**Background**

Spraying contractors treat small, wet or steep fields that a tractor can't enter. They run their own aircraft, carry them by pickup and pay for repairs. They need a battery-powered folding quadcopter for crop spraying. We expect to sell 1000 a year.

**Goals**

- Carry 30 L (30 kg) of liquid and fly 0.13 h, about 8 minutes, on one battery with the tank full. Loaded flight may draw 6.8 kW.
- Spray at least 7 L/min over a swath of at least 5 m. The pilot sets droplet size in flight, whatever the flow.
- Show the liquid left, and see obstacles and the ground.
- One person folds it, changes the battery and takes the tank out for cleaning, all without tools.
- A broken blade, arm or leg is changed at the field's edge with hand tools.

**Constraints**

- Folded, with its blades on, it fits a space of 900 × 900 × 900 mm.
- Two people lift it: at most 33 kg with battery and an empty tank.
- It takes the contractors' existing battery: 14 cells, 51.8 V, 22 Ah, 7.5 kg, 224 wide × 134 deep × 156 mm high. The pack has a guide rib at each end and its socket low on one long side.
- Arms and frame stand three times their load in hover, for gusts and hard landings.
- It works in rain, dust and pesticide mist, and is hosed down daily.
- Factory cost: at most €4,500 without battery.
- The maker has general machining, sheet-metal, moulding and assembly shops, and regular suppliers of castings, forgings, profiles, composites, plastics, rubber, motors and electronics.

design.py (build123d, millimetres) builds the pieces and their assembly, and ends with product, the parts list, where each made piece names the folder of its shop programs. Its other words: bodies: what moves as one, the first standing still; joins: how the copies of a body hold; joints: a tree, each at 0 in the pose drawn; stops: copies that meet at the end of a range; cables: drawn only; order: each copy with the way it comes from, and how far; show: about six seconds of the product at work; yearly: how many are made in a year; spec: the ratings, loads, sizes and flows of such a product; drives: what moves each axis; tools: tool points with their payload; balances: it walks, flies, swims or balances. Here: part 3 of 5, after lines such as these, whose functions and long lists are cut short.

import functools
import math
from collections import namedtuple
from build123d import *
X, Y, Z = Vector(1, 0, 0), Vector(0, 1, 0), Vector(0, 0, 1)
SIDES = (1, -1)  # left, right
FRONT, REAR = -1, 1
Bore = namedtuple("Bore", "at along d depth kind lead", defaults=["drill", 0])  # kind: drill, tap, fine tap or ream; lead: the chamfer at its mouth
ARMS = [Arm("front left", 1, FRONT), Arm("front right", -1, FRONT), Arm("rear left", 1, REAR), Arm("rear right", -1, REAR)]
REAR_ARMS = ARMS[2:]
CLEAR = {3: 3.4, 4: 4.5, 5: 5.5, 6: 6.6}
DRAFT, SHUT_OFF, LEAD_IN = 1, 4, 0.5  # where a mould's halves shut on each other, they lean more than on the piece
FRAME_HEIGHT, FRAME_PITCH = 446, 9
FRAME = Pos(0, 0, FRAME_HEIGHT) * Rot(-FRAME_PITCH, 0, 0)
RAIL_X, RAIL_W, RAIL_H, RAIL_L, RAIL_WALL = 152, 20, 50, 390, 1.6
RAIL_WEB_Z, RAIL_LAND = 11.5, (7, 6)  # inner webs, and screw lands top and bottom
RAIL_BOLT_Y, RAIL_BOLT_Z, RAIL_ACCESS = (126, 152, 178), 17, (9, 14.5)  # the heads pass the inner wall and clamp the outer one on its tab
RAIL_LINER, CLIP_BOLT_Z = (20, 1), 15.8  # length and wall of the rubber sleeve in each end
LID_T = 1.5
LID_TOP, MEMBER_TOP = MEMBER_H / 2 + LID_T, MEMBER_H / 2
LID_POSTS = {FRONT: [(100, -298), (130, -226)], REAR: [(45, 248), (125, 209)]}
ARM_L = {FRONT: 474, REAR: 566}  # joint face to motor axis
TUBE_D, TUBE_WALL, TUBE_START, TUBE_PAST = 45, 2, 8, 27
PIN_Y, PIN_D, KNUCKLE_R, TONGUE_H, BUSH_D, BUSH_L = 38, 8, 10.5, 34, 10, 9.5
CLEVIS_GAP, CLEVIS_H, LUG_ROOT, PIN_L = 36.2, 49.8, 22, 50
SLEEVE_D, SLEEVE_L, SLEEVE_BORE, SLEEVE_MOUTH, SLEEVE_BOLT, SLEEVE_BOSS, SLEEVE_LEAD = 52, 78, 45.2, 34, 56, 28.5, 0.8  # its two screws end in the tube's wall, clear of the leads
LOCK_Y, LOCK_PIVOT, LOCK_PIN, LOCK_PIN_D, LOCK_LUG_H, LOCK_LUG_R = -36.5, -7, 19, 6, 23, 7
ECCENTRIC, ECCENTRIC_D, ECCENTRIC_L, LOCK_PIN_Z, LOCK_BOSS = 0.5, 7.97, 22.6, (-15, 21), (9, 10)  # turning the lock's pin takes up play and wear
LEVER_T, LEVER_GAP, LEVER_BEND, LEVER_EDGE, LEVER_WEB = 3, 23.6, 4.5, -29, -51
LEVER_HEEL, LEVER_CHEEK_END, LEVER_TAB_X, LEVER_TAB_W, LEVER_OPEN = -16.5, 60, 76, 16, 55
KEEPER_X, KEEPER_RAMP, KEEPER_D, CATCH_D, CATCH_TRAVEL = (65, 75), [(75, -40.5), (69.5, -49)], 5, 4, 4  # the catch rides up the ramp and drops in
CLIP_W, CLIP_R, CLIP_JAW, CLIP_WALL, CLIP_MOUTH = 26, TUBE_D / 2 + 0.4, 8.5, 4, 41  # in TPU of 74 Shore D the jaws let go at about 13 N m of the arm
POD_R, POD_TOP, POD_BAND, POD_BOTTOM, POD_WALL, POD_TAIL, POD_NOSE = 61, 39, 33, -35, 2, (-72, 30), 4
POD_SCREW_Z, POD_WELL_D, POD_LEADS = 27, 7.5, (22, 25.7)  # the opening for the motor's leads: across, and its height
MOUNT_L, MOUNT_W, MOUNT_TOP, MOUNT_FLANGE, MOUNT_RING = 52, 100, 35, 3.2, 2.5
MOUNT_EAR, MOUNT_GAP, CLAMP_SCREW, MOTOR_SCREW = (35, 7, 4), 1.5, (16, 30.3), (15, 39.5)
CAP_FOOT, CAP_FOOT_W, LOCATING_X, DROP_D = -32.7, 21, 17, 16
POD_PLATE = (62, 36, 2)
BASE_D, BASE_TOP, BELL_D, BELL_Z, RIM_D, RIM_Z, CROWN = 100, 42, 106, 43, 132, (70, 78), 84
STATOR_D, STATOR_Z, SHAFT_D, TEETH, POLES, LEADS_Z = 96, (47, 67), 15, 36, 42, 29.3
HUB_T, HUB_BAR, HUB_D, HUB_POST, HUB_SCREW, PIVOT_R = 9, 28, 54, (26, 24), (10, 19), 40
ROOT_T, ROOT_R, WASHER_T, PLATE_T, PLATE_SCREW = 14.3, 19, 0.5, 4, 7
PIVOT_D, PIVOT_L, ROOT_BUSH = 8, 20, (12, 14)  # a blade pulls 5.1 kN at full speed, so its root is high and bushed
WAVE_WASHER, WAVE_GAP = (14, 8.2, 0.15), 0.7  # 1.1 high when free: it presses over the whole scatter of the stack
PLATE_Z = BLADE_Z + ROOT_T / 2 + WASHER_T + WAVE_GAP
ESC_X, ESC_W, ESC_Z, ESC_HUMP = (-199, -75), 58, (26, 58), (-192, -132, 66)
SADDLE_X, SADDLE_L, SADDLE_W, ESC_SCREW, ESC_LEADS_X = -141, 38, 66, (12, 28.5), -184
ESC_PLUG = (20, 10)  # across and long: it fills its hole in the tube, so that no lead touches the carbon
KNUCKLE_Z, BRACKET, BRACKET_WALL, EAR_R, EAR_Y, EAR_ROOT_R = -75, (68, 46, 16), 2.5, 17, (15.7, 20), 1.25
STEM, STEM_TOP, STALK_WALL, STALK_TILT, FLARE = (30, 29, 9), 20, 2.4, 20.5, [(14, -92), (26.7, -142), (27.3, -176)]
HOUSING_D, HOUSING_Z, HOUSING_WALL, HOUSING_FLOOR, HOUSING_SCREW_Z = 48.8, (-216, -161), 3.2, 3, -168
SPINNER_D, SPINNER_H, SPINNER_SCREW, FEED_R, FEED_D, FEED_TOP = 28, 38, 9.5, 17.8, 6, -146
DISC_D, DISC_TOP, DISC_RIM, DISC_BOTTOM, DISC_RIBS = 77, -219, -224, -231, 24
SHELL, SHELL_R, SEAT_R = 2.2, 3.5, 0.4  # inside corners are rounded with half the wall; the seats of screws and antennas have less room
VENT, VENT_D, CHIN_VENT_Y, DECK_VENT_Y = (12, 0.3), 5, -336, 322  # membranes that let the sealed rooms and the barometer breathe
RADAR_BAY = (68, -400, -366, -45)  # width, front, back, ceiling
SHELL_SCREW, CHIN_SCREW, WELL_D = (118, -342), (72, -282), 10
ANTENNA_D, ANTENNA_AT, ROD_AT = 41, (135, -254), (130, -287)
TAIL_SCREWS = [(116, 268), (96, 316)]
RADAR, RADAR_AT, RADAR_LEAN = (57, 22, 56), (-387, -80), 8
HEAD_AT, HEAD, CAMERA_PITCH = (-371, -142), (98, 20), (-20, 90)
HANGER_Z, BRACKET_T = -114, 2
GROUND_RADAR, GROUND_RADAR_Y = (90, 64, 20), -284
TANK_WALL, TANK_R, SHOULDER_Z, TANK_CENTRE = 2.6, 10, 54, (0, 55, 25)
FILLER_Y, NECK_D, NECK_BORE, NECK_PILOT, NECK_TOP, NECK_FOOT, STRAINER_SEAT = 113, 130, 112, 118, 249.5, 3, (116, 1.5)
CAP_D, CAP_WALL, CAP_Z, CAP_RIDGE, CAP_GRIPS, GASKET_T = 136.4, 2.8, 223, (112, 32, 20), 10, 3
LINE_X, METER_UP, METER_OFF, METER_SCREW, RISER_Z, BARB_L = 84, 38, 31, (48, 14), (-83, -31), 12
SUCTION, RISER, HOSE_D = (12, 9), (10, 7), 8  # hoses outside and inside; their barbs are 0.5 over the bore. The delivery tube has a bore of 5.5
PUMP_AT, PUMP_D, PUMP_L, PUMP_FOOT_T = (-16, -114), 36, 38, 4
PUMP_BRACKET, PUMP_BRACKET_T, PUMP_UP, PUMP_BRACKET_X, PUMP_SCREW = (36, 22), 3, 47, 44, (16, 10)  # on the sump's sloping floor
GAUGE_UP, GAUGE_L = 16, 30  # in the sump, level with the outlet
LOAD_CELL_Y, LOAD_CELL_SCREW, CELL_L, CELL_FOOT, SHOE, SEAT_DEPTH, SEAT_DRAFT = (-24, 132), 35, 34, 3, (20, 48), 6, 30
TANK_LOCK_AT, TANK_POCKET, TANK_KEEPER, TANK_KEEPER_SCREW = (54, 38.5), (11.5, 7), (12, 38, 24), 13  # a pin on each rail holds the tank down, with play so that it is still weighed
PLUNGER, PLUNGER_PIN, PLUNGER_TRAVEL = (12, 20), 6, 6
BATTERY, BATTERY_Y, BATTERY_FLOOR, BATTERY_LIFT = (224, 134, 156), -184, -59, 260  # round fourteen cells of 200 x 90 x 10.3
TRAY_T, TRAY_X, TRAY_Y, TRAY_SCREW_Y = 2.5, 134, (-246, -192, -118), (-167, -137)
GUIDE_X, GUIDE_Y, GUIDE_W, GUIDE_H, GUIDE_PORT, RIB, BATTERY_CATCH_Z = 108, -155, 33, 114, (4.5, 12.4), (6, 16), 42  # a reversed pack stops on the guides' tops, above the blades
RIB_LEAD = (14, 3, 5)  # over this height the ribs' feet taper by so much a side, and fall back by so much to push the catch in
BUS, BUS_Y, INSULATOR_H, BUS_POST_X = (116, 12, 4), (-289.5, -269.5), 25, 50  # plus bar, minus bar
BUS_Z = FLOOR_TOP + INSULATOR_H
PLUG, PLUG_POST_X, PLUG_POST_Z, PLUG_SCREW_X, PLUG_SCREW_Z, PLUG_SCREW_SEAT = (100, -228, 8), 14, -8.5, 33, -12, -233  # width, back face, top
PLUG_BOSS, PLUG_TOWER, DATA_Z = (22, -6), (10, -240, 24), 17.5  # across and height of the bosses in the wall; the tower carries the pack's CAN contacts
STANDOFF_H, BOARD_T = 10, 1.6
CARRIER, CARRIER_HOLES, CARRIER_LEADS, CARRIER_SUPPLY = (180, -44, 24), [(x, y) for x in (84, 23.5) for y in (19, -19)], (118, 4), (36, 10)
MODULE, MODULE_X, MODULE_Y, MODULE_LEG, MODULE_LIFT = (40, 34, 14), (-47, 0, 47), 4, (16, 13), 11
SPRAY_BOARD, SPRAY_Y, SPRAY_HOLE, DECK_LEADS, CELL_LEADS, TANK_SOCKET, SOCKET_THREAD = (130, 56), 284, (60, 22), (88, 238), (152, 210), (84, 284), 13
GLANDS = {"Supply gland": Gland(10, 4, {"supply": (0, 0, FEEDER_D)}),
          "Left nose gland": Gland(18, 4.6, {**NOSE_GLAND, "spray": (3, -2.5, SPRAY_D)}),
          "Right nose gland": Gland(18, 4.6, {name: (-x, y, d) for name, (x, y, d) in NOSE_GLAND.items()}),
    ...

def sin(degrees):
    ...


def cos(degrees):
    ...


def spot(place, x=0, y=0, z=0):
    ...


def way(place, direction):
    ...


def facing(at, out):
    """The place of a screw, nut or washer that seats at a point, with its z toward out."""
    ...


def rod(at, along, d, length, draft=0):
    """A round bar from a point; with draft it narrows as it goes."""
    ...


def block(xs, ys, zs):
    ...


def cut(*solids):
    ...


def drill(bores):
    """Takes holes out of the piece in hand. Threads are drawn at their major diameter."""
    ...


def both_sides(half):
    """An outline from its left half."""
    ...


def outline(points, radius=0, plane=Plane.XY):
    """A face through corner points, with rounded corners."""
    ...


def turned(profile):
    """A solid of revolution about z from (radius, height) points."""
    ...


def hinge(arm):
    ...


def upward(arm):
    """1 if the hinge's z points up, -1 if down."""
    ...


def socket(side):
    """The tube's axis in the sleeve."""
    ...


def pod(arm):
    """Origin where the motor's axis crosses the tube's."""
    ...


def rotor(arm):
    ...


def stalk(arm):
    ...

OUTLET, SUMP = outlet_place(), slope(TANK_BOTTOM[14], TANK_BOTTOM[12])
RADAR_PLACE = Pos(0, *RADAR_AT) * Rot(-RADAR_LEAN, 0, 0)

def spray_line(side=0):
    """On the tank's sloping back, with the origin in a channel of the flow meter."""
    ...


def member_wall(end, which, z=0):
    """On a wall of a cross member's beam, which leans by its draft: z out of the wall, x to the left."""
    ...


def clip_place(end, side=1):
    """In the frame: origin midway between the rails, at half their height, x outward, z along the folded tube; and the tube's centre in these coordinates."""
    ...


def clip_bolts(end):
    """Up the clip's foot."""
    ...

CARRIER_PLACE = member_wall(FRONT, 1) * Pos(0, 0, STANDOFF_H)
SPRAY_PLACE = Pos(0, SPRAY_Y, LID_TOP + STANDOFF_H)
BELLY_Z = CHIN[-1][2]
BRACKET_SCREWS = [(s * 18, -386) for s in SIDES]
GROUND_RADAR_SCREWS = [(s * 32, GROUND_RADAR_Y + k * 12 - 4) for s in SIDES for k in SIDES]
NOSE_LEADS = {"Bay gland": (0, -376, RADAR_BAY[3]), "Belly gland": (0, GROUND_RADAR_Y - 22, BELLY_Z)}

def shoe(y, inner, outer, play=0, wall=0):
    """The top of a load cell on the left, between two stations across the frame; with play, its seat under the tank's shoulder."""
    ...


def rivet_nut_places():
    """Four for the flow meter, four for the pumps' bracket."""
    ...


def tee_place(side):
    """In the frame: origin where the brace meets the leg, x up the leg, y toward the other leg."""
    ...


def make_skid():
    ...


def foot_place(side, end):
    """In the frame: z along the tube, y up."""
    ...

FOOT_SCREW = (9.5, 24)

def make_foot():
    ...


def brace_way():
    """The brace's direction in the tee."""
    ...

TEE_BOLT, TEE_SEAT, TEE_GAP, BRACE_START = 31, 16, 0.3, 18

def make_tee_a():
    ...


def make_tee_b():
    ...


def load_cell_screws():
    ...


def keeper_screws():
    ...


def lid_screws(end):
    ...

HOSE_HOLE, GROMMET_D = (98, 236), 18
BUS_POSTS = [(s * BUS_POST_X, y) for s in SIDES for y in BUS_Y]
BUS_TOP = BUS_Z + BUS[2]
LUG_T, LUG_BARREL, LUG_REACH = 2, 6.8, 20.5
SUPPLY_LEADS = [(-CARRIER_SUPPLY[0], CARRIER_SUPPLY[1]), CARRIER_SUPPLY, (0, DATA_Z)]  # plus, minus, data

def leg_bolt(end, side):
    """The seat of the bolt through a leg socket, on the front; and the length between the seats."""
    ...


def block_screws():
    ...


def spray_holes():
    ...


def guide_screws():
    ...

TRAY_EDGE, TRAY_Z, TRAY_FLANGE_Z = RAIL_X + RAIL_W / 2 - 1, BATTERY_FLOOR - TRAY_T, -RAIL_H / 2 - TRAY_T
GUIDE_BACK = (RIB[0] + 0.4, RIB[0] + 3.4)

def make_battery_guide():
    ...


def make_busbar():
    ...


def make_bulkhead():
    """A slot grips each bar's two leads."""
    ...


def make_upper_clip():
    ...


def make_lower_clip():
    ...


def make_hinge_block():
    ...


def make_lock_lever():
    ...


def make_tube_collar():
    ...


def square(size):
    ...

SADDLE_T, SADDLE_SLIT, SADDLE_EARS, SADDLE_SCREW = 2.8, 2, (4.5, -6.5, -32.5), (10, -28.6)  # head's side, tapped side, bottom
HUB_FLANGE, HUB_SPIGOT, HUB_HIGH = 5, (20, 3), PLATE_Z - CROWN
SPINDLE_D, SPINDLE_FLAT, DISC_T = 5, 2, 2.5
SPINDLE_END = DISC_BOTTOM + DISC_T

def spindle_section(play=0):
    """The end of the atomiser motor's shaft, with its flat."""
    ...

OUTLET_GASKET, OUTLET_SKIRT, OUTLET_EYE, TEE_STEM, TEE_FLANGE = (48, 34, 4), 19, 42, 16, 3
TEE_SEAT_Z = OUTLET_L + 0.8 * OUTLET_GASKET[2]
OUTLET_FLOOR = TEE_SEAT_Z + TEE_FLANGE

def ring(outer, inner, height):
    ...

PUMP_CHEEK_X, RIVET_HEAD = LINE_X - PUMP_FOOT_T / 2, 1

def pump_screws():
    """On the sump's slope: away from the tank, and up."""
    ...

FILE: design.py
def make_camera_bracket():
    """A channel that hangs in the nose's bay and holds radar and camera between its cheeks."""
    half, top, outer = RADAR[0] / 2, RADAR_BAY[3], 2 * BRACKET_T
    root = top - outer
    with BuildPart() as bracket:
        with BuildSketch(Plane.XZ.offset(-BRACKET_Y[1])):
            with Locations((0, root)):
                SlotCenterToCenter(2 * (half - BRACKET_T), 2 * outer)
                SlotCenterToCenter(2 * (half - BRACKET_T), 2 * BRACKET_T, mode=Mode.SUBTRACT)
                Rectangle(80, 20, align=(Align.CENTER, Align.MIN), mode=Mode.INTERSECT)
        extrude(amount=BRACKET_Y[1] - BRACKET_Y[0])
        for s in SIDES:
            extrude(Plane.YZ.offset(s * half) * bracket_cheek(), amount=BRACKET_T, dir=X * s)
        drill([Bore((x, y, top), -Z, 3.9, 3) for x, y in BRACKET_SCREWS])
        extrude(Pos(0, 0, top) * bracket_notch(), amount=-BRACKET_T, mode=Mode.SUBTRACT)
    return bracket.part


BRACKET_Y = (-396, -367.5)
RADAR_SCREWS = [(0, s * 17) for s in SIDES]
HANGER_SCREWS = [(HEAD_AT[0] - 3 + s * 4.5, HANGER_Z) for s in SIDES]


def bracket_notch():
    """Room for the gland above it."""
    with BuildSketch() as notch:
        with Locations((0, NOSE_LEADS["Bay gland"][1] + 5)):
            SlotCenterToCenter(10, 20, rotation=90)
    return notch.sketch


def cheek_holes():
    return [(p.Y, p.Z) for p in (spot(RADAR_PLACE, 0, y, z) for y, z in RADAR_SCREWS)] + HANGER_SCREWS


def bracket_cheek():
    (front, back), root, low = BRACKET_Y, RADAR_BAY[3] - 2 * BRACKET_T, HANGER_Z - 4
    with BuildSketch() as cheek:
        add(outline([(front, root), (back, root), (back, -92), (back + 3, -104), (back + 3, low), (front + 10, low), (front - 3, -104)]))
        with Locations(cheek_holes()):
            Circle(CLEAR[3] / 2, mode=Mode.SUBTRACT)
    return cheek.sketch


def module_legs():
    return [(x + s * MODULE_LEG[0], MODULE_Y + s * MODULE_LEG[1]) for x in MODULE_X for s in SIDES]


def make_carrier_board():
    width, low, high = CARRIER
    with BuildPart() as board:
        extrude(outline(both_sides([(width / 2, low), (width / 2, high)]), 3), amount=BOARD_T)
        with Locations(both_sides(CARRIER_HOLES) + module_legs()):
            Hole(1.6)
        with Locations(both_sides([CARRIER_SUPPLY])):
            Hole(1)
    return board.part


def make_spray_board():
    with BuildPart() as board:
        with BuildSketch():
            RectangleRounded(*SPRAY_BOARD, 3)
        extrude(amount=BOARD_T)
        with Locations(spray_holes()):
            Hole(1.6)
    return board.part


# Standard parts

CAP_HEADS = {4: (7, 4, 3), 5: (8.5, 5, 4)}  # across, high, key
BUTTON_HEADS = {3: (5.7, 1.65, 2), 4: (7.6, 2.2, 2.5), 5: (9.5, 2.75, 3), 6: (10.5, 3.3, 4)}
LOCK_NUTS = {4: (7, 3.2, 5), 5: (8, 4.7, 6.2), 6: (10, 5.2, 7)}  # across flats, hexagon, over all


def hexagon(flats, z0, z1):
    return Solid.extrude(outline([(flats / 2 / cos(30) * cos(60 * k), flats / 2 / cos(30) * sin(60 * k)) for k in range(6)], plane=Plane.XY.offset(z0)), Z * (z1 - z0))


def joined(*solids, less=()):
    with BuildPart() as part:
        add(list(solids))
        if less:
            cut(*less)
    return part.part


def shank(d, length):
    return [(0, -length), (0.38 * d, -length), (d / 2, 0.12 * d - length), (d / 2, 0)]


@functools.cache
def cap_screw(d, length):
    """ISO 4762."""
    across, high, key = CAP_HEADS[d]
    return joined(turned(shank(d, length) + [(across / 2, 0), (across / 2, 0.9 * high), (0.45 * across, high), (0, high)]), less=[hexagon(key, 0.45 * high, high)])


@functools.cache
def button_screw(d, length):
    """ISO 7380."""
    across, high, key = BUTTON_HEADS[d]
    head = [(across / 2, 0), (across / 2, 0.15 * high), (0.45 * across, 0.4 * high), (0.35 * across, 0.75 * high), (0.62 * key, high), (0, high)]
    return joined(turned(shank(d, length) + head), less=[hexagon(key, 0.35 * high, high)])


@functools.cache
def sunk_screw(d, length):
    """ISO 10642."""
    return joined(turned(shank(d, length)[:3] + [(d / 2, -0.62 * d), (1.12 * d, 0), (0, 0)]), less=[hexagon(0.6 * d, -0.38 * d, 0)])


@functools.cache
def tapping_screw(d, length):
    """Pan head, for plastics."""
    head = [(0.95 * d, 0), (0.95 * d, 0.47 * d), (0.64 * d, 0.83 * d), (0, 0.83 * d)]
    return joined(turned([(0, -length), (0.1 * d, -length), (d / 2, 0.8 * d - length), (d / 2, 0)] + head), less=[block((-1.7, 1.7), (-0.4, 0.4), (1.4, 3)), block((-0.4, 0.4), (-1.7, 1.7), (1.4, 3))])


@functools.cache
def lock_nut(d):
    """ISO 10511."""
    flats, high, over = LOCK_NUTS[d]
    return joined(hexagon(flats, 0, high), turned([(0, high), (0.47 * flats, high), (0.4 * flats, over), (0, over)]), less=[rod((0, 0, 0), Z, d, over)])


@functools.cache
def set_screw(d, length):
    """ISO 4026."""
    return joined(turned(shank(d, length) + [(0, 0)]), less=[hexagon(d / 2, -0.6 * d, 0)])


def fastener(designation):
    standard, size = designation.split()
    sizes = [float(k) for k in size.lstrip("M").split("x")]
    return {"ISO4762": cap_screw, "ISO7380": button_screw, "ISO10642": sunk_screw, "ISO4026": set_screw, "TAPPING": tapping_screw, "ISO10511": lock_nut}[standard](*sizes)


def shoulder_screw(d, length, thread, thread_l, head=(13, 5.5, 4)):
    """ISO 7379; origin at the shoulder's end."""
    top = length + head[1]
    return joined(turned(shank(thread, thread_l) + [(d / 2, 0), (d / 2, length), (head[0] / 2, length), (head[0] / 2, top - 0.5), (head[0] / 2 - 0.5, top), (0, top)]), less=[hexagon(head[2], top - 3.3, top)])


def make_hinge_bush():
    """The flange's chamfer leads the clevis on."""
    return joined(turned([(PIN_D / 2, 1), (7, 1), (7.5, 0.5), (7.5, 0), (BUSH_D / 2, 0), (BUSH_D / 2, 1.6 - BUSH_L), (BUSH_D / 2 - 0.2, 1 - BUSH_L), (PIN_D / 2, 1 - BUSH_L)]))


def make_root_bush():
    d, length = ROOT_BUSH
    with BuildPart() as bush:
        Cylinder(d / 2 + 0.02, length)
        Hole(PIVOT_D / 2 + 0.02)
        chamfer(bush.edges().filter_by(GeomType.CIRCLE), 0.4)
    return bush.part


def make_wave_washer():
    """Three waves, at their fitted height."""
    outer, inner, thick = WAVE_WASHER
    wave = (WAVE_GAP - thick) / 2
    rims = [Edge.make_spline([(d / 2 * cos(a), d / 2 * sin(a), wave + wave * cos(3 * a)) for a in range(0, 360, 10)], periodic=True) for d in (inner, outer)]
    with BuildPart() as washer:
        extrude(Face.make_surface_from_curves(*rims), amount=thick, dir=Z)
    return washer.part


def make_standoff():
    return joined(hexagon(5.5, 0, STANDOFF_H), rod((0, 0, -6), Z, 3, 6), less=[rod((0, 0, 3), Z, 3, STANDOFF_H)])


def make_spacer():
    return joined(hexagon(5.5, 0, STANDOFF_H), less=[rod((0, 0, 0), Z, 3, STANDOFF_H)])


def make_catch_body():
    return joined(hexagon(10, 0, 3), rod((0, 0, -LEVER_T), Z, 8, LEVER_T), less=[rod((0, 0, -5), Z, CATCH_D + 0.1, 10)])


def make_catch_knob():
    knob = [(5, 3), (5, 6), (8, 8), (8, 12), (6.5, 13.5), (0, 13.5)]
    return joined(turned(shank(CATCH_D, LEVER_T + CATCH_TRAVEL)[:3] + [(CATCH_D / 2, 3)] + knob))


def make_leg_knob():
    flutes = [rod((12.5 * cos(45 * k), 12.5 * sin(45 * k), 4), Z, 5, 14) for k in range(8)]
    return joined(turned([(2.5, 0), (6, 0), (6, 5), (11.5, 7), (11.5, 14), (9, 16), (0, 16), (0, 13), (2.5, 13)]), less=flutes)


def make_tank_lock_body():
    d, length = PLUNGER
    return joined(turned([(0, -length), (d / 2 - 0.9, -length), (d / 2, 0.9 - length), (d / 2, 0), (0, 0)]), hexagon(14, 0, 7), less=[rod((0, 0, -length), Z, PLUNGER_PIN + 0.06, 40)])


def make_tank_lock_knob():
    knob = [(7.8, 7.3), (8.2, 14), (11.8, 20.5), (12.5, 23), (11.6, 25.5), (6.5, 30), (0, 31.3)]
    return joined(turned(shank(PLUNGER_PIN, PLUNGER[1] + PLUNGER_TRAVEL)[:3] + [(PLUNGER_PIN / 2, 7.3)] + knob))


def make_gland(name):
    """A slit rubber plug whose tapered nose is pushed through the wall, which lies under z = 0. The belly's has no nose, since the radar lies there."""
    hole, wall, leads = GLANDS[name]
    r, lip = hole / 2 + 0.1, hole / 2 + 1.5
    nose = [(0, -wall)] if name == "Belly gland" else [(r + 0.9, -wall), (r - 1.1, -wall - 2), (0, -wall - 2)]
    return joined(turned([(0, 2), (lip, 2), (lip, 0), (r, 0), (r, -wall)] + nose), less=[rod((x, y, 2), -Z, d, wall + 4) for x, y, d in leads.values()])


def make_vent():
    return joined(rod((0, 0, 0), Z, *VENT))


def make_rail_liner():
    """A round sleeve, as it lies pressed into the rail's middle cell."""
    (length, wall), wide, high = RAIL_LINER, RAIL_W - 2 * RAIL_WALL, 2 * RAIL_WEB_Z - 1.4
    with BuildPart() as liner:
        with BuildSketch(Plane.XZ):
            RectangleRounded(wide, high, 4)
            offset(amount=-wall, mode=Mode.SUBTRACT)
        extrude(amount=length / 2, both=True)
    return liner.part


def make_ear_clip():
    r = RISER[0] / 2
    return joined(ring(2 * r + 1, 2 * r - 0.2, 6), block((r, r + 3.2), (-2, 2), (0, 6)), less=[block((r + 1, r + 2.6), (-1.4, 1.4), (0, 6))])


def make_wall_grommet(panel=4):
    """Its tapered nose is pushed through the casting from outside."""
    bore, groove, lip = GROMMET_D / 2 - 2, GROMMET_D / 2, GROMMET_D / 2 + 1.5
    return joined(turned([(bore, -2), (lip, -2), (lip, 0), (groove, 0), (groove, panel), (lip, panel), (groove, panel + 2), (bore, panel + 2)]))


def make_rivet_nut():
    """M4 with a closed end, before it is set; setting shortens it by 3 mm."""
    return joined(turned([(0, -19), (3, -19), (3, 0), (4.5, 0), (4.5, RIVET_HEAD), (2.35, RIVET_HEAD), (2.35, -5), (2, -5), (2, -16.5), (0, -16.5)]))


# Bought units


def make_arm_tube(arm):
    """Carbon tube, cut and drilled by its maker; in the pod's coordinates."""
    start = TUBE_START - ARM_L[arm.end]
    bolt = pod(arm).inverse() * hinge(arm) * socket(arm.side) * Pos(SLEEVE_BOLT)
    with BuildPart() as tube:
        with BuildSketch(Plane.YZ.offset(start)):
            Circle(TUBE_D / 2)
            Circle(TUBE_D / 2 - TUBE_WALL, mode=Mode.SUBTRACT)
        extrude(amount=TUBE_PAST - start)
        chamfer(tube.faces().sort_by(Axis.X)[0].outer_wire().edges(), LEAD_IN)
        cut(rod(spot(bolt, z=-30), way(bolt, Z), 5.2, 60), rod((ESC_LEADS_X, 0, 0), Z, ESC_PLUG[0], 30), rod((0, 0, 0), -Z, DROP_D, 30), *(rod((s * LOCATING_X, 0, 0), -Z, 5.2, 30) for s in SIDES))
    return tube.part


BEARING, BEARING_Z = (28, SHAFT_D, 7), (37, 62)  # 6902-2RS
END_SCREW_HEAD = (19, 1.5)  # across and high: under the lower bearing, it holds the rotor against its lift


def make_outer_ring():
    return ring(BEARING[0], 19.6, BEARING[2])


def make_inner_ring():
    return ring(19.2, SHAFT_D, BEARING[2])


def make_motor_base():
    (low, high), r = BEARING_Z, BEARING[0] / 2
    profile = [(r, MOUNT_TOP), (BASE_D / 2, MOUNT_TOP), (BASE_D / 2, BASE_TOP), (34, BASE_TOP), (34, MOUNT_TOP + 4), (r + 3, MOUNT_TOP + 4), (r + 3, high + 7), (r, high + 7), (r, high), (r - 2, high), (r - 2, low + 7), (r, low + 7)]
    holes = [rod((x, y, MOUNT_TOP), Z, 5, 7) for x, y in square(MOTOR_SCREW)] + [rod((26 * cos(60 * k), 26 * sin(60 * k), MOUNT_TOP), Z, 12, 5) for k in range(6)]
    return joined(turned(profile), block((-47, -35), (-11, 11), (LEADS_Z - 4, MOUNT_TOP)), less=holes)


def make_motor_stator():
    (low, high), r = STATOR_Z, STATOR_D / 2
    with BuildPart() as stator:
        with BuildSketch(Plane.XY.offset(low)):
            Circle(r)
            with PolarLocations(r - 2, TEETH, start_angle=180 / TEETH):
                Rectangle(5, 2, mode=Mode.SUBTRACT)
            Circle(BEARING[0] / 2 + 3, mode=Mode.SUBTRACT)
            with PolarLocations(25.5, 6):
                Circle(6, mode=Mode.SUBTRACT)
        extrude(amount=high - low)
        with BuildSketch(Plane.XY.offset(low - 3)):
            with PolarLocations(r - 7, TEETH):
                Rectangle(9, 5.6)
        extrude(amount=high - low + 6)
    return stator.part


def make_motor_bell():
    """The steel ring and its magnets."""
    r = BELL_D / 2
    with BuildPart() as bell:
        add(Pos(0, 0, BELL_Z) * ring(BELL_D, BELL_D - 4, RIM_Z[0] - BELL_Z))
        with BuildSketch(Plane.XY.offset(STATOR_Z[0])):
            with PolarLocations(r - 3.1, POLES):
                Rectangle(2.6, 6)
        extrude(amount=STATOR_Z[1] - STATOR_Z[0])
    return bell.part


def make_motor_rotor():
    """The top with its fan rim, and the shaft with its end screw."""
    (low, high), r, shaft, spigot = RIM_Z, RIM_D / 2, SHAFT_D / 2, HUB_SPIGOT[0] / 2 - 0.02
    profile = [(4, BEARING_Z[0] - 1), (shaft, BEARING_Z[0] - 1), (shaft, low - 1), (shaft + 2, low - 1), (shaft + 2, high - 4), (HUB_D / 2, high - 4), (HUB_D / 2 + 4, high - 1), (BELL_D / 2 - 3, high - 2), (BELL_D / 2 - 3, low),
               (r, low), (r, high - 1), (r - 2, high), (HUB_D / 2 + 3, high + 2), (HUB_D / 2, CROWN), (spigot, CROWN), (spigot, CROWN + 2.5), (4, CROWN + 2.5)]
    vents = [Rot(0, 0, 15 * k) * block((BELL_D / 2 - 6, r + 1), (-5, 5), (low + 2, high - 2.5)) for k in range(24)]
    return joined(turned(profile), rod((0, 0, BEARING_Z[0]), -Z, *END_SCREW_HEAD), less=vents + [rod((x, y, CROWN - 9), Z, 4, 9) for x, y in square(HUB_SCREW)])


def make_controller():
    (back, front), (low, high), (h0, h1, top) = ESC_X, ESC_Z, ESC_HUMP
    with BuildPart() as case:
        add(block(ESC_X, (-ESC_W / 2, ESC_W / 2), ESC_Z))
        chamfer(case.edges().group_by(Axis.Z)[-1], 4)
        add([block((h0, h1), (y - 1.2, y + 1.2), (high - 1, top)) for y in range(-21, 22, 6)])
        add([rod((SADDLE_X + x, y, low), Z, 8, 12) for x, y in square(ESC_SCREW)] + [rod((x, s * (ESC_W / 2 - 1), low + 1), Z, 9, 9) for x in (front - 28,) for s in SIDES])
        cut(*(rod((SADDLE_X + x, y, low), Z, 3, 8) for x, y in square(ESC_SCREW)), *(block((back + 9, back + 10), (s * (ESC_W / 2 - 1), s * ESC_W), (low, high)) for s in SIDES))
    return case.part


def make_controller_plug():
    """Power and signal; its key and contacts lie inside the controller."""
    d, length = ESC_PLUG
    with BuildPart() as plug:
        add(rod((ESC_LEADS_X, 0, ESC_Z[0]), -Z, d, length))
        chamfer(plug.edges().sort_by(Axis.Z)[0], 1)
    return plug.part


SPINNER_Z = HOUSING_Z[0] + HOUSING_FLOOR


def make_spinner_motor():
    return joined(rod((0, 0, SPINNER_Z), Z, SPINNER_D, SPINNER_H), less=[rod((0, 0, SPINNER_Z), Z, SPINDLE_D + 0.05, 5), rod((0, 0, SPINNER_Z + 5), Z, 19, 22)] + [rod((0, s * SPINNER_SCREW, SPINNER_Z), Z, 3, 4.5) for s in SIDES])


def make_spinner_rotor():
    return joined(Solid.extrude(spindle_section().face(), Z * (DISC_TOP + 1 - SPINDLE_END)), rod((0, 0, DISC_TOP + 1), Z, SPINDLE_D, SPINNER_Z + 5 - DISC_TOP), rod((0, 0, SPINNER_Z + 5.1), Z, 18, 21.8), less=[rod((0, 0, SPINDLE_END), Z, 3, 8)])

def tapered(foot, top, lead, height):
    """A post on the battery's left side. foot and top: its inner face, outer face and half width at the pack's floor, and from lead upward."""
    y = GUIDE_Y - BATTERY_Y
    plans = [Wire.make_polygon([(a, y - w, z), (b, y - w, z), (b, y + w, z), (a, y + w, z)]) for (a, b, w), z in ((foot, 0), (top, lead), (top, height))]
    return Solid.make_loft(plans, ruled=True)


def make_battery():
    (width, depth, high), (lead, taper, ramp) = BATTERY, RIB_LEAD
    tip, room = GUIDE_X + RIB[0], GUIDE_W / 2 + 0.6
    recess = tapered((GUIDE_X - taper, 120, room + taper), (GUIDE_X, 120, room), lead, GUIDE_H + 1)
    rib = tapered((100, tip - ramp, RIB[1] / 2 - taper), (100, tip, RIB[1] / 2), lead, GUIDE_H + 1)
    plug = [block((-wide / 2 - 1, wide / 2 + 1), (-260, back + 3), (BATTERY_FLOOR, top + 0.5)) for wide, back, top in (PLUG, PLUG_TOWER)]
    with BuildPart() as pack:
        Box(width, depth, high, align=(Align.CENTER, Align.CENTER, Align.MIN))
        chamfer(pack.edges().filter_by(Axis.Z) + pack.edges().group_by(Axis.Z)[-1], 5)
        cut(recess, recess.mirror(Plane.YZ))
        add([rib, rib.mirror(Plane.YZ)])
        cut(*(block((x - 2, x + 2), (s * depth / 2, s * (depth / 2 - 2)), (90, high - 16)) for x in range(-84, 85, 14) for s in SIDES))
        cut(block((-70, 70), (-50, 8), (high - 6, high)))
        add([block((-64, 64), (-38, -26), (high - 6, high - 1))] + [block((s * 54, s * 64), (-26, 4), (high - 6, high - 1)) for s in SIDES])  # the handle, folded flat
        cut(Pos(0, -BATTERY_Y, -BATTERY_FLOOR) * joined(*plug, *plug_blades(0.02)))
        cut(*(rod((s * tip, GUIDE_Y - BATTERY_Y, BATTERY_CATCH_Z - BATTERY_FLOOR), X * -s, KEEPER_D, 6) for s in SIDES))
    return pack.part


def plug_blades(play=0):
    return [block((s * x - 0.75 - play, s * x + 0.75 + play), (PLUG[1] - 17 - play, PLUG[1] - 3 + play), (PLUG[2] - 1, PLUG[2] + 13 + 20 * play)) for s in SIDES for x in range(10, 46, 7)]


def plug_posts():
    return [(PLUG_POST_X, BUS_Y[0]), (-PLUG_POST_X, BUS_Y[1])]


POST_D, POST_HEAD, POST_THREAD = 10, 12, 13


def plug_pole(x, y):
    """Six blades, the bar that joins them, and the post at that place."""
    side, ys, half = math.copysign(1, x), (PLUG[1] - 17, PLUG[1] - 3), POST_HEAD / 2
    bar = [block((9 * side, 46 * side), ys, (PLUG[2] - 6, PLUG[2] - 1)), block((x - POST_D / 2, x + POST_D / 2), ys, (PLUG_POST_Z, PLUG[2] - 1))]
    post = [rod((x, ys[1], PLUG_POST_Z), -Y, POST_D, ys[1] - y), block((x - half, x + half), (y - half, y + half), (PLUG_POST_Z - half, BUS_Z))]
    return joined(*bar, *(blade for blade in plug_blades() if blade.center().X * side > 0), *post, less=[rod((x, y, BUS_Z), -Z, 6, POST_THREAD)])


def make_plus_pole():
    return plug_pole(*plug_posts()[0])


def make_minus_pole():
    return plug_pole(*plug_posts()[1])


def make_battery_plug():
    """Its body sheathes each post up to its head. The O-rings on its bosses and the CAN contacts on its tower are left out"""
    with BuildPart() as plug:
        add([block((-wide / 2, wide / 2), (-260, back), (-22, top)) for wide, back, top in (PLUG, PLUG_TOWER)])
        split(bisect_by=Plane(member_wall(FRONT, 0)))
        for x, y in plug_posts():
            add([rod((x, -250, PLUG_BOSS[1]), -Y, PLUG_BOSS[0] - 0.1, 10), rod((x, -250, PLUG_POST_Z), -Y, POST_D + 5, -250 - y - POST_HEAD / 2)])
        cut(make_plus_pole(), make_minus_pole(), *(rod((s * PLUG_SCREW_X, PLUG[1], PLUG_SCREW_Z), -Y, CLEAR[4], 35) for s in SIDES))
        cut(*(rod((s * PLUG_SCREW_X, PLUG_SCREW_SEAT, PLUG_SCREW_Z), Y, 8.5, 6) for s in SIDES))
    return plug.part


INSERT_L, EYE_T, BOARD_LUG, FUSE_HOLDER = 10, 1, (17, 4), (34, 7)  # the last two: reach and height


def make_insulator():
    return joined(turned([(0, 0), (7.5, 0), (9, 8), (9, INSULATOR_H - 8), (7.5, INSULATOR_H), (0, INSULATOR_H)]), less=[rod((0, 0, 0), Z, 6, INSERT_L), rod((0, 0, INSULATOR_H), -Z, 6, INSERT_L)])


def terminal(thick, body):
    """An M6 eye with what it carries along x."""
    return joined(rod((0, 0, 0), Z, 11, thick), block((0, 11), (-1.8, 1.8), (0, thick)), body, less=[rod((0, 0, 0), Z, 6.4, thick)])


def make_cable_lug(thick, reach, barrel):
    return terminal(thick, rod((10, 0, barrel / 2 + 0.01), X, barrel, reach - 10))


def make_fuse_holder():
    reach, high = FUSE_HOLDER
    body = block((9, reach), (-5.5, 5.5), (0, high))
    return terminal(EYE_T, body.fillet(1.5, body.edges().filter_by(Axis.X)))


def make_module():
    width, depth, high = MODULE
    legs = [(s * MODULE_LEG[0], s * MODULE_LEG[1], 0) for s in SIDES]
    with BuildPart() as module:
        with BuildSketch(Plane.XY.offset(MODULE_LIFT)):
            RectangleRounded(width, depth, 3)
        extrude(amount=high)
        chamfer(module.edges().group_by(Axis.Z)[-1], 1)
        add([rod(at, Z, 5.5, MODULE_LIFT) for at in legs])
        cut(*(rod(at, Z, 3, 8) for at in legs))
    return module.part


def make_satellite_antenna():
    profile = [(2, -9), (6, -9), (6, 0), (ANTENNA_D / 2, 0), (20, 22), (18, 24), (15.5, 24), (15, 48), (13, 50), (0, 50), (0, -4), (2, -4)]
    return joined(turned(profile))


def make_antenna_nut():
    return joined(hexagon(16, 0, 4), less=[rod((0, 0, 0), Z, 12, 4)])


TANK_PLUG = (15, 3, 7, 45)  # its thread, the socket's flange, the thread's length, the plug's length


def make_tank_socket():
    """The deck's underside is z = 0."""
    d, flange, length, _ = TANK_PLUG
    return joined(turned([(0, -flange - length), (d / 2, -flange - length), (d / 2, -flange), (9.5, -flange), (9.5, 0), (SOCKET_THREAD / 2, 0), (SOCKET_THREAD / 2, 10), (0, 10)]))


def make_socket_nut():
    return joined(hexagon(17, 0, 4), less=[rod((0, 0, 0), Z, SOCKET_THREAD, 4)])


def make_tank_plug():
    d, flange, length, long = TANK_PLUG
    return joined(turned([(0, -long), (6, -long), (7.5, -long + 12), (7.5, -18), (9.4, -17), (9.4, -flange), (d / 2, -flange), (d / 2, -flange - length - 1), (0, -flange - length - 1)]))


def make_rod_antenna():
    """Its knuckle is set so that the rod hangs plumb."""
    plumb = way(Rot(FRAME_PITCH, 0, 0), -Z)
    return joined(rod((0, 0, 0), Z, 8, 10), rod((0, 0, 0), -Z, 13, 16), Pos(0, 0, -16) * Solid.make_sphere(6.9), rod((0, 0, -16), plumb, 13, 149))


def make_radar():
    with BuildPart() as radar:
        Box(*RADAR)
        chamfer(radar.faces().sort_by(Axis.Y)[0].edges(), 1.5)
        cut(*(rod((s * RADAR[0] / 2, y, z), X * -s, 3, 7) for s in SIDES for y, z in RADAR_SCREWS))
    return radar.part


def make_ground_radar():
    with BuildPart() as radar:
        with BuildSketch(Plane((0, GROUND_RADAR_Y, BELLY_Z))):
            RectangleRounded(*GROUND_RADAR[:2], 6)
        extrude(amount=-GROUND_RADAR[2], taper=4)
        chamfer(radar.edges().group_by(Axis.Z)[0], 3)
        cut(*(rod((x, y, BELLY_Z), -Z, 3, 8) for x, y in GROUND_RADAR_SCREWS))
    return radar.part


NECK, SERVO_R = (20, 10), 11
HEAD_PLACE = Pos(0, *HEAD_AT)


def make_camera_hanger():
    """The yoke, and the pitch servo that lies inside the head."""
    half, (y, z) = RADAR[0] / 2, HEAD_AT
    yoke = block((-half, half), (y - 11, y + 5), (HANGER_Z - 4, HANGER_Z + 4))
    neck = block((-NECK[0] / 2, NECK[0] / 2), (y - NECK[1] / 2, y + NECK[1] / 2), (z, HANGER_Z))
    servo = [rod((-NECK[0] / 2, y, z), X, 2 * SERVO_R, NECK[0]), rod((-NECK[0] / 2 - 6, y, z), X, 6, NECK[0] + 12)]
    return joined(yoke, neck, *servo, less=[rod((s * half, a, b), X * -s, 3, 7) for s in SIDES for a, b in HANGER_SCREWS])


def make_camera_head():
    width, r = HEAD
    with BuildPart() as head:
        with BuildSketch(Plane.XZ):
            SlotOverall(width, 2 * r)
        extrude(amount=r - 3, both=True)
        fillet(head.edges().filter_by(lambda e: abs(abs(e.center().Y) - r + 3) < 0.01), 9.5)
        add(rod((0, -r + 4, -3), -Y, 21, 13, 4))
        for s in SIDES:
            add(rod((s * 30, -r + 4, 0), -Y, 22, 3))
            cut(rod((s * 30, -r + 1, 0), Y, 16, 1.2, 40), *(rod((s * 16, -r + 3, z), Y, 3, 1) for z in (-9, 9)))
        cut(rod((0, -r - 9, -3), Y, 14, 1.5), rod((-NECK[0] / 2 - 0.2, 0, 0), X, 2 * SERVO_R + 1, NECK[0] + 0.4), rod((-NECK[0] / 2 - 6.2, 0, 0), X, 6.05, NECK[0] + 12.4))
        slot = [(0, 0), (-7, 4), (-16, 26), (30, 26), (30, -6), (4, -6)]
        cut(extrude(outline(slot, plane=Plane.YZ), amount=NECK[0] / 2 + 0.2, both=True, mode=Mode.PRIVATE))
    return head.part


def make_load_cell():
    """Its shoe lies in a seat under the tank's shoulder."""
    with BuildPart() as cell:
        with BuildSketch():
            RectangleRounded(RAIL_W - 2, 2 * LOAD_CELL_SCREW + 10, 3)
        extrude(amount=CELL_FOOT)
        with BuildSketch():
            RectangleRounded(RAIL_W - 2, CELL_L, 3)
        extrude(amount=SHOULDER_Z - RAIL_H / 2)
        add(Pos(0, 0, -RAIL_H / 2) * shoe(0, -SHOE[0] / 2, SHOE[0] / 2))
        cut(*(rod((0, s * LOAD_CELL_SCREW, 0), Z, CLEAR[4], 3) for s in SIDES))
    return cell.part


METER_BASE, METER_T = RIVET_HEAD - METER_OFF, 3


def barb(at, along, hose):
    return rod(at, along, hose[1] + 0.5, BARB_L)


METER_TOP = 36


def make_flow_meter():
    """Two channels on one plate, in the coordinates of the spray line. Each has a barb below, and a push-in port for the delivery tube above."""
    with BuildPart() as meter:
        add([block((-LINE_X - 12, LINE_X + 12), (METER_BASE, METER_BASE + METER_T), (-22, 22)), block((-30, 30), (METER_BASE, METER_BASE + 14), (-18, 18))])
        for x in (LINE_X, -LINE_X):
            inlet = (x, 0, RISER_Z[1])
            add([block((x - 12, x + 12), (METER_BASE, 8), (-18, 18)), rod(inlet, Z, 17, METER_TOP - RISER_Z[1]), barb(inlet, -Z, RISER), rod((x, 4, 2), Y, 40, 12), rod((x, 16, 2), Y, 30, 5, 20)])
            cut(rod((x, 0, METER_TOP), -Z, HOSE_D, 16), rod((x, 0, METER_TOP), -Z, 5.5, 90), *(rod((x + 21 * cos(45 * k), 6, 2 + 21 * sin(45 * k)), Y, 6, 12) for k in range(8)))
        cut(*(rod((x, METER_BASE, z), Y, CLEAR[4], 3) for x, z in square(METER_SCREW)))
    return meter.part


PUMP_INLET, INLET_L = Pos(0, *PUMP_AT) * Rot(150, 0, 0) * Pos(0, -8, 0), 24


def make_pump():
    """In the coordinates of the spray line."""
    (y, z), r, half, sump = PUMP_AT, PUMP_D / 2, PUMP_L / 2, spray_line().inverse() * SUMP
    with BuildPart() as pump:
        add(Pos(0, y, z) * Rot(0, 90, 0) * turned([(0, -half), (r - 5, -half), (r - 3, -half + 5), (r, -half + 6), (r, half - 6), (r - 3, half - 5), (r - 5, half), (0, half)]))
        add([rod((0, 0, z), Z, 16, RISER_Z[0] - z), barb((0, 0, RISER_Z[0]), Z, RISER), PUMP_INLET * rod((0, 0, 0), Z, 15, INLET_L), PUMP_INLET * barb((0, 0, INLET_L), Z, SUCTION)])
        for clip in (Pos(0, 13, RISER_Z[0] - 6), PUMP_INLET * Pos(0, -12.5, INLET_L - 5)):
            add(clip * Rot(0, 90, 0) * Pos(0, 0, -1.5) * ring(12, 8, 3))
        foot = [(10, PUMP_UP - 16), (10, PUMP_UP + 16), (22, PUMP_UP + 16), (40, PUMP_UP + 8), (40, PUMP_UP - 8), (22, PUMP_UP - 16)]
        add(sump * Solid.extrude(outline(foot, 3, Plane.YZ.offset(-PUMP_FOOT_T / 2)), X * PUMP_FOOT_T))
        cut(rod((0, 0, z), Z, 5.5, 50), PUMP_INLET * rod((0, 0, 0), Z, 7, INLET_L + BARB_L), rod((-4, y, z), X, 28, 8), *(sump * rod((-5, a, b), X, CLEAR[4], 10) for a, b in pump_screws()))
    return pump.part


TEE_Z, TEE_REACH = OUTLET_FLOOR + CAP_WALL + 16, 20


def make_outlet_tee():
    stem = rod((0, 0, TEE_SEAT_Z - 8), Z, TEE_STEM, TEE_Z - TEE_SEAT_Z + 15)
    body = [stem, rod((0, 0, TEE_SEAT_Z), Z, OUTLET_GASKET[0], TEE_FLANGE), rod((-TEE_REACH, 0, TEE_Z), X, SUCTION[1] + 0.5, 2 * TEE_REACH)]
    return joined(*body, less=[rod((0, 0, TEE_SEAT_Z - 8), Z, 11, TEE_Z - TEE_SEAT_Z + 12), rod((-TEE_REACH, 0, TEE_Z), X, 7, 2 * TEE_REACH)])


def make_outlet_strainer():
    slits = [Rot(0, 0, 45 * k) * block((-12, 12), (-0.6, 0.6), (TEE_SEAT_Z - 40, TEE_SEAT_Z - 10)) for k in range(4)]
    profile = [(0, -45), (11, -45), (11, 0), (TEE_STEM / 2, 0), (TEE_STEM / 2, -9), (9.5, -9), (9.5, -43), (0, -43)]
    return joined(turned([(r, TEE_SEAT_Z + z) for r, z in profile]), less=slits)


def make_filler_strainer():
    r, lip, seat, top = NECK_BORE / 2, STRAINER_SEAT[0] / 2 - 0.4, NECK_TOP - STRAINER_SEAT[1], NECK_TOP - 0.2
    profile = [(0, top - 70), (r - 10, top - 70), (r - 0.5, seat), (lip, seat), (lip, top), (r - 1.3, top), (r - 10.8, top - 69), (0, top - 69)]
    return joined(turned(profile), less=[Rot(0, 0, 15 * k) * block((-r, r), (-0.8, 0.8), (top - 62, top - 14)) for k in range(12)])


def make_breather():
    return joined(turned([(1, -CAP_WALL - 3), (3.5, -CAP_WALL - 3), (5.1, -CAP_WALL), (4.4, -CAP_WALL), (4.4, 0), (7.5, 0), (7, 4), (5, 5), (1, 5)]))


def make_level_gauge():
    return joined(turned([(0, -GAUGE_L), (5, -GAUGE_L), (5, -7), (7, -TANK_WALL), (6.3, -TANK_WALL), (6.3, 0), (10, 0), (10, 6), (4, 8), (4, 12), (0, 12)]))


# Where the copies sit


def seats(places, points, out=Z):
    """Places of fasteners that seat at these points of each copy of a piece."""
    return [place * facing(at, out) for place in places for at in points]


def level(points, z):
    return [(x, y, z) for x, y in points]


def left_and_right(x, y, z):
    return [(s * x, y, z) for s in SIDES]


def opposed(places, axis, reach, points=((0, 0, 0),)):
    """Pairs of fasteners that face each other along an axis."""
    return [place * facing(Vector(at) + axis * s * reach, axis * s) for place in places for at in points for s in SIDES]


ENDS = (FRONT, REAR)
CORNERS = [(s, end) for end in ENDS for s in SIDES]
BLADES = [(arm, which) for arm in ARMS for which in (0, 1)]
CLIP_BOLTS = [(FRAME * clip_place(end, s)[0], v) for s, end in CORNERS for v in clip_bolts(end)]
HOOD_SCREWS = both_sides(LID_POSTS[FRONT][1:])
BATTERY_CATCH = FRAME * facing((-GUIDE_X - GUIDE_BACK[1], GUIDE_Y, BATTERY_CATCH_Z), -X)
TANK_LOCKS = [FRAME * facing((s * (RAIL_X + TANK_KEEPER[0] / 2), *TANK_LOCK_AT), X * s) for s in SIDES]
TANK_SOCKETS = [FRAME * Pos(x, y, MEMBER_TOP) for x, y in both_sides([TANK_SOCKET])]
EAR_FACE, LARGE_WASHER, LEVER_PIN_L = 20.1, (18, 6.4, 1.6), 30
FRICTION_WASHER = (26, 6.4, 1.5)  # the ears squeeze each by a fifth
PODS, ROTORS, HINGES, STALKS = [pod(arm) for arm in ARMS], [rotor(arm) for arm in ARMS], [hinge(arm) for arm in ARMS], [stalk(arm) for arm in REAR_ARMS]
CARRIER_BOARD, SPRAY_DECK, BACK = FRAME * CARRIER_PLACE, FRAME * SPRAY_PLACE, FRAME * spray_line()


def lever_catch(arm):
    return hinge(arm) * facing((LEVER_TAB_X + LEVER_T, LOCK_Y, 0), X)


def upright(arm, x, y, z, out=1):
    """On a hinge, with z and out counted upward whichever way the hinge lies."""
    return hinge(arm) * facing((x, y, z * upward(arm)), Z * out * upward(arm))


def tee_bolt(side, out):
    """out: 1 behind the brace, -1 before it."""
    sense = out * math.copysign(1, way(tee_place(side), Z).Y)
    return FRAME * tee_place(side) * facing(brace_way() * TEE_BOLT + Z * sense * TEE_SEAT, Z * sense)


def brace_place():
    tee = tee_place(1)
    return FRAME * Location(Plane((0, tee.position.Y, tee.position.Z), X, way(tee, Z)))


def leg_nut(end, side):
    at, length = leg_bolt(end, side)
    return FRAME * facing(at + Y * length, Y)


def foot_bolt(side, end, out):
    sense = out * math.copysign(1, way(foot_place(side, end), X).X) * side
    return FRAME * foot_place(side, end) * facing((sense * FOOT_SCREW[0], FOOT_SCREW[1], 0), X * sense)


EARS = [stalk(arm) * facing((0, -arm.side * EAR_FACE, 0), Y * -arm.side) for arm in REAR_ARMS]
GLAND_PLACES = {"Supply gland": [FRAME * member_wall(FRONT, 1, z) * Pos(x) for x, z in SUPPLY_LEADS], "Cell gland": [FRAME * Pos(x, y, LID_TOP) for x, y in both_sides([CELL_LEADS])],
                **{name: [FRAME * Pos(x, y, z + SHELL)] for name, (x, y, z) in NOSE_LEADS.items()},
                **{f"{side} nose gland": [FRAME * member_wall(FRONT, 1, CARRIER_LEADS[1]) * Pos(s * CARRIER_LEADS[0])] for side, s in zip(("Left", "Right"), SIDES)},
                **{f"{side} deck gland": [FRAME * Pos(s * DECK_LEADS[0], DECK_LEADS[1], LID_TOP)] for side, s in zip(("Left", "Right"), SIDES)}}
SADDLES = [place * Pos(SADDLE_X) for place in PODS]
FASTENERS = {
    "Rail screw": ("ISO4762 M5x10", [FRAME * facing((s * (RAIL_X + RAIL_W / 2 - RAIL_WALL), end * y, k * RAIL_BOLT_Z), X * -s) for s, end in CORNERS for y in RAIL_BOLT_Y for k in SIDES]),
    "Lid screw": ("ISO7380 M4x10", seats([FRAME], level([at for at in lid_screws(FRONT) if at not in HOOD_SCREWS], LID_TOP))),
    "Deck screw": ("ISO7380 M4x10", seats([FRAME], level(lid_screws(REAR), LID_TOP))),
    "Clip screw": ("ISO7380 M4x30", [place * facing((RAIL_X - RAIL_W / 2, v, 0), -X) for place, v in CLIP_BOLTS]),
    "Clip nut": ("ISO10511 M4", [place * facing((RAIL_X + RAIL_W / 2 + CLIP_WALL, v, 0), X) for place, v in CLIP_BOLTS]),
    "Leg screw": ("ISO4762 M5x55", [FRAME * facing(leg_bolt(end, s)[0], -Y) for s, end in CORNERS]),
    "Leg nut": ("ISO10511 M5", [leg_nut(FRONT, s) for s in SIDES]),
    "Foot screw": ("ISO7380 M4x25", [foot_bolt(s, end, 1) for s, end in CORNERS]),
    "Foot nut": ("ISO10511 M4", [foot_bolt(s, end, -1) for s, end in CORNERS]),
    "Tee screw": ("ISO7380 M5x40", [tee_bolt(s, -1) for s in SIDES]),
    "Tee nut": ("ISO10511 M5", [tee_bolt(s, 1) for s in SIDES]),
    "Hood screw": ("ISO7380 M4x12", seats([FRAME], level(HOOD_SCREWS, LID_TOP + SHELL))),
    "Chin screw": ("ISO7380 M4x10", seats([FRAME], left_and_right(*CHIN_SCREW, -MEMBER_TOP - SHELL), -Z)),
    "Shell screw": ("TAPPING 3.5x13", seats([FRAME], left_and_right(*SHELL_SCREW, -SHELL), -Z)),
    "Tail screw": ("TAPPING 3x12", seats([FRAME], level(both_sides(TAIL_SCREWS), MEMBER_TOP), -Z)),
    "Bracket screw": ("TAPPING 3.5x13", seats([FRAME], level(BRACKET_SCREWS, RADAR_BAY[3] - BRACKET_T), -Z)),
    "Cheek screw": ("ISO7380 M3x8", opposed([FRAME], X, RADAR[0] / 2 + BRACKET_T, [(0, y, z) for y, z in cheek_holes()])),
    "Radar screw": ("ISO7380 M3x8", seats([FRAME], level(GROUND_RADAR_SCREWS, BELLY_Z + SHELL))),
    "Carrier screw": ("ISO7380 M3x6", seats([CARRIER_BOARD], level(both_sides(CARRIER_HOLES), BOARD_T))),
    "Module screw": ("ISO7380 M3x8", seats([CARRIER_BOARD], level(module_legs(), 0), -Z)),
    "Board screw": ("ISO7380 M3x6", seats([SPRAY_DECK], level(spray_holes(), BOARD_T))),
    "Spacer screw": ("ISO7380 M3x6", seats([SPRAY_DECK], level(spray_holes(), -STANDOFF_H - LID_T), -Z)),
    "Tray screw": ("ISO7380 M4x10", seats([FRAME], [at for y in TRAY_SCREW_Y for at in left_and_right(RAIL_X, y, TRAY_FLANGE_Z)], -Z)),
    "Guide screw": ("ISO7380 M4x12", seats([FRAME], level(guide_screws(), TRAY_Z), -Z)),
    "Plug screw": ("ISO7380 M4x30", seats([FRAME], left_and_right(PLUG_SCREW_X, PLUG_SCREW_SEAT, PLUG_SCREW_Z), Y)),
    "Insulator screw": ("ISO7380 M6x12", seats([FRAME], level(BUS_POSTS, -MEMBER_TOP), -Z)),
    "Lug screw": ("ISO7380 M6x16", seats([FRAME], level(BUS_POSTS, BUS_TOP + 2 * LUG_T))),
    "Post screw": ("ISO7380 M6x16", seats([FRAME], level(plug_posts(), BUS_TOP + EYE_T))),
    "Block screw": ("ISO10642 M5x25", seats(HINGES, [(0, y, z) for y, z in block_screws()], X)),
    "Hinge nut": ("ISO10511 M6", [upright(arm, 0, PIN_Y, CLEVIS_H / 2 - PIN_L, -1) for arm in ARMS]),
    "Lever nut": ("ISO10511 M5", [upright(arm, LOCK_PIVOT, LOCK_Y, -LEVER_PIN_L / 2, -1) for arm in ARMS]),
    "Lock screw": ("ISO4026 M4x6", seats(HINGES, [(LOCK_PIN, LOCK_Y + ECCENTRIC - ECCENTRIC_D / 2 - 6, 0)], -Y)),
    "Sleeve screw": ("ISO7380 M5x8", opposed([hinge(arm) * socket(arm.side) for arm in ARMS], Z, SLEEVE_BOSS, [(SLEEVE_BOLT, 0, 0)])),
    "Saddle screw": ("ISO7380 M3x10", seats(SADDLES, left_and_right(SADDLE_SCREW[0], SADDLE_EARS[0], SADDLE_SCREW[1]), Y)),
    "Controller screw": ("ISO7380 M3x8", seats(SADDLES, level(square(ESC_SCREW), ESC_Z[0] - SADDLE_T), -Z)),
    "Clamp screw": ("ISO4762 M4x12", seats(PODS, level(square(CLAMP_SCREW), -MOUNT_GAP / 2 - MOUNT_EAR[2]), -Z)),
    "Motor screw": ("ISO4762 M5x10", seats(PODS, level(square(MOTOR_SCREW), MOUNT_TOP - MOUNT_FLANGE), -Z)),
    "Pod screw": ("ISO7380 M3x8", opposed(PODS, Y, MOUNT_W / 2 + POD_WALL, [(0, 0, POD_SCREW_Z)])),
    "Locating screw": ("ISO7380 M5x20", seats(PODS[:2], left_and_right(LOCATING_X, 0, POD_BOTTOM - POD_PLATE[2]), -Z) + seats(PODS[2:], left_and_right(LOCATING_X, 0, POD_BOTTOM - BRACKET_WALL), -Z)),
    "Hub screw": ("ISO4762 M4x12", seats(ROTORS, level(square(HUB_SCREW), CROWN + HUB_FLANGE))),
    "Plate screw": ("ISO7380 M4x12", seats(ROTORS, left_and_right(PLATE_SCREW, 0, PLATE_Z + PLATE_T))),
    "Knuckle screw": ("ISO7380 M6x50", [place * Pos(0, 0, LARGE_WASHER[2]) for place in EARS]),
    "Knuckle nut": ("ISO10511 M6", [place * facing((0, 0, -2 * EAR_FACE), -Z) for place in EARS]),
    "Housing screw": ("ISO7380 M3x6", opposed(STALKS, Y, FLARE[2][0] - 0.1, [(0, 0, HOUSING_SCREW_Z)])),
    "Atomiser screw": ("ISO7380 M3x6", seats(STALKS, [(0, s * SPINNER_SCREW, HOUSING_Z[0]) for s in SIDES], -Z)),
    "Disc screw": ("ISO7380 M3x8", seats(STALKS, [(0, 0, DISC_BOTTOM)], -Z)),
    "Load cell screw": ("ISO7380 M4x10", seats([FRAME], [at for y in load_cell_screws() for at in left_and_right(RAIL_X, y, RAIL_H / 2 + CELL_FOOT)])),
    "Keeper screw": ("ISO7380 M4x30", seats([FRAME], [at for y in keeper_screws() for at in left_and_right(RAIL_X, y, RAIL_H / 2 + TANK_KEEPER[2])])),
    "Meter screw": ("ISO7380 M4x16", [FRAME * place * Pos(0, 0, RIVET_HEAD + METER_T) for place in rivet_nut_places()[:4]]),
    "Pump bracket screw": ("ISO7380 M4x16", [FRAME * place * Pos(0, 0, RIVET_HEAD + PUMP_BRACKET_T) for place in rivet_nut_places()[4:]]),
    "Pump screw": ("ISO7380 M4x14", opposed([FRAME * SUMP], X, PUMP_CHEEK_X + PUMP_FOOT_T, [(0, y, z) for y, z in pump_screws()])),
    "Pump nut": ("ISO10511 M4", [FRAME * SUMP * facing((s * (PUMP_CHEEK_X - PUMP_BRACKET_T), y, z), X * -s) for y, z in pump_screws() for s in SIDES]),
}


def fasteners(name):
    designation, places = FASTENERS[name]
    return [place * fastener(designation) for place in places]


def gland(name):
    return GLAND_PLACES[name][0] * make_gland(name)


if __name__ == "__main__":
    skid, foot, tee_a, tee_b, guide, busbar, bulkhead = make_skid(), make_foot(), make_tee_a(), make_tee_b(), make_battery_guide(), make_busbar(), make_bulkhead()
    upper_clip, lower_clip, hinge_block, lever, collar = make_upper_clip(), make_lower_clip(), make_hinge_block(), make_lock_lever(), make_tube_collar()
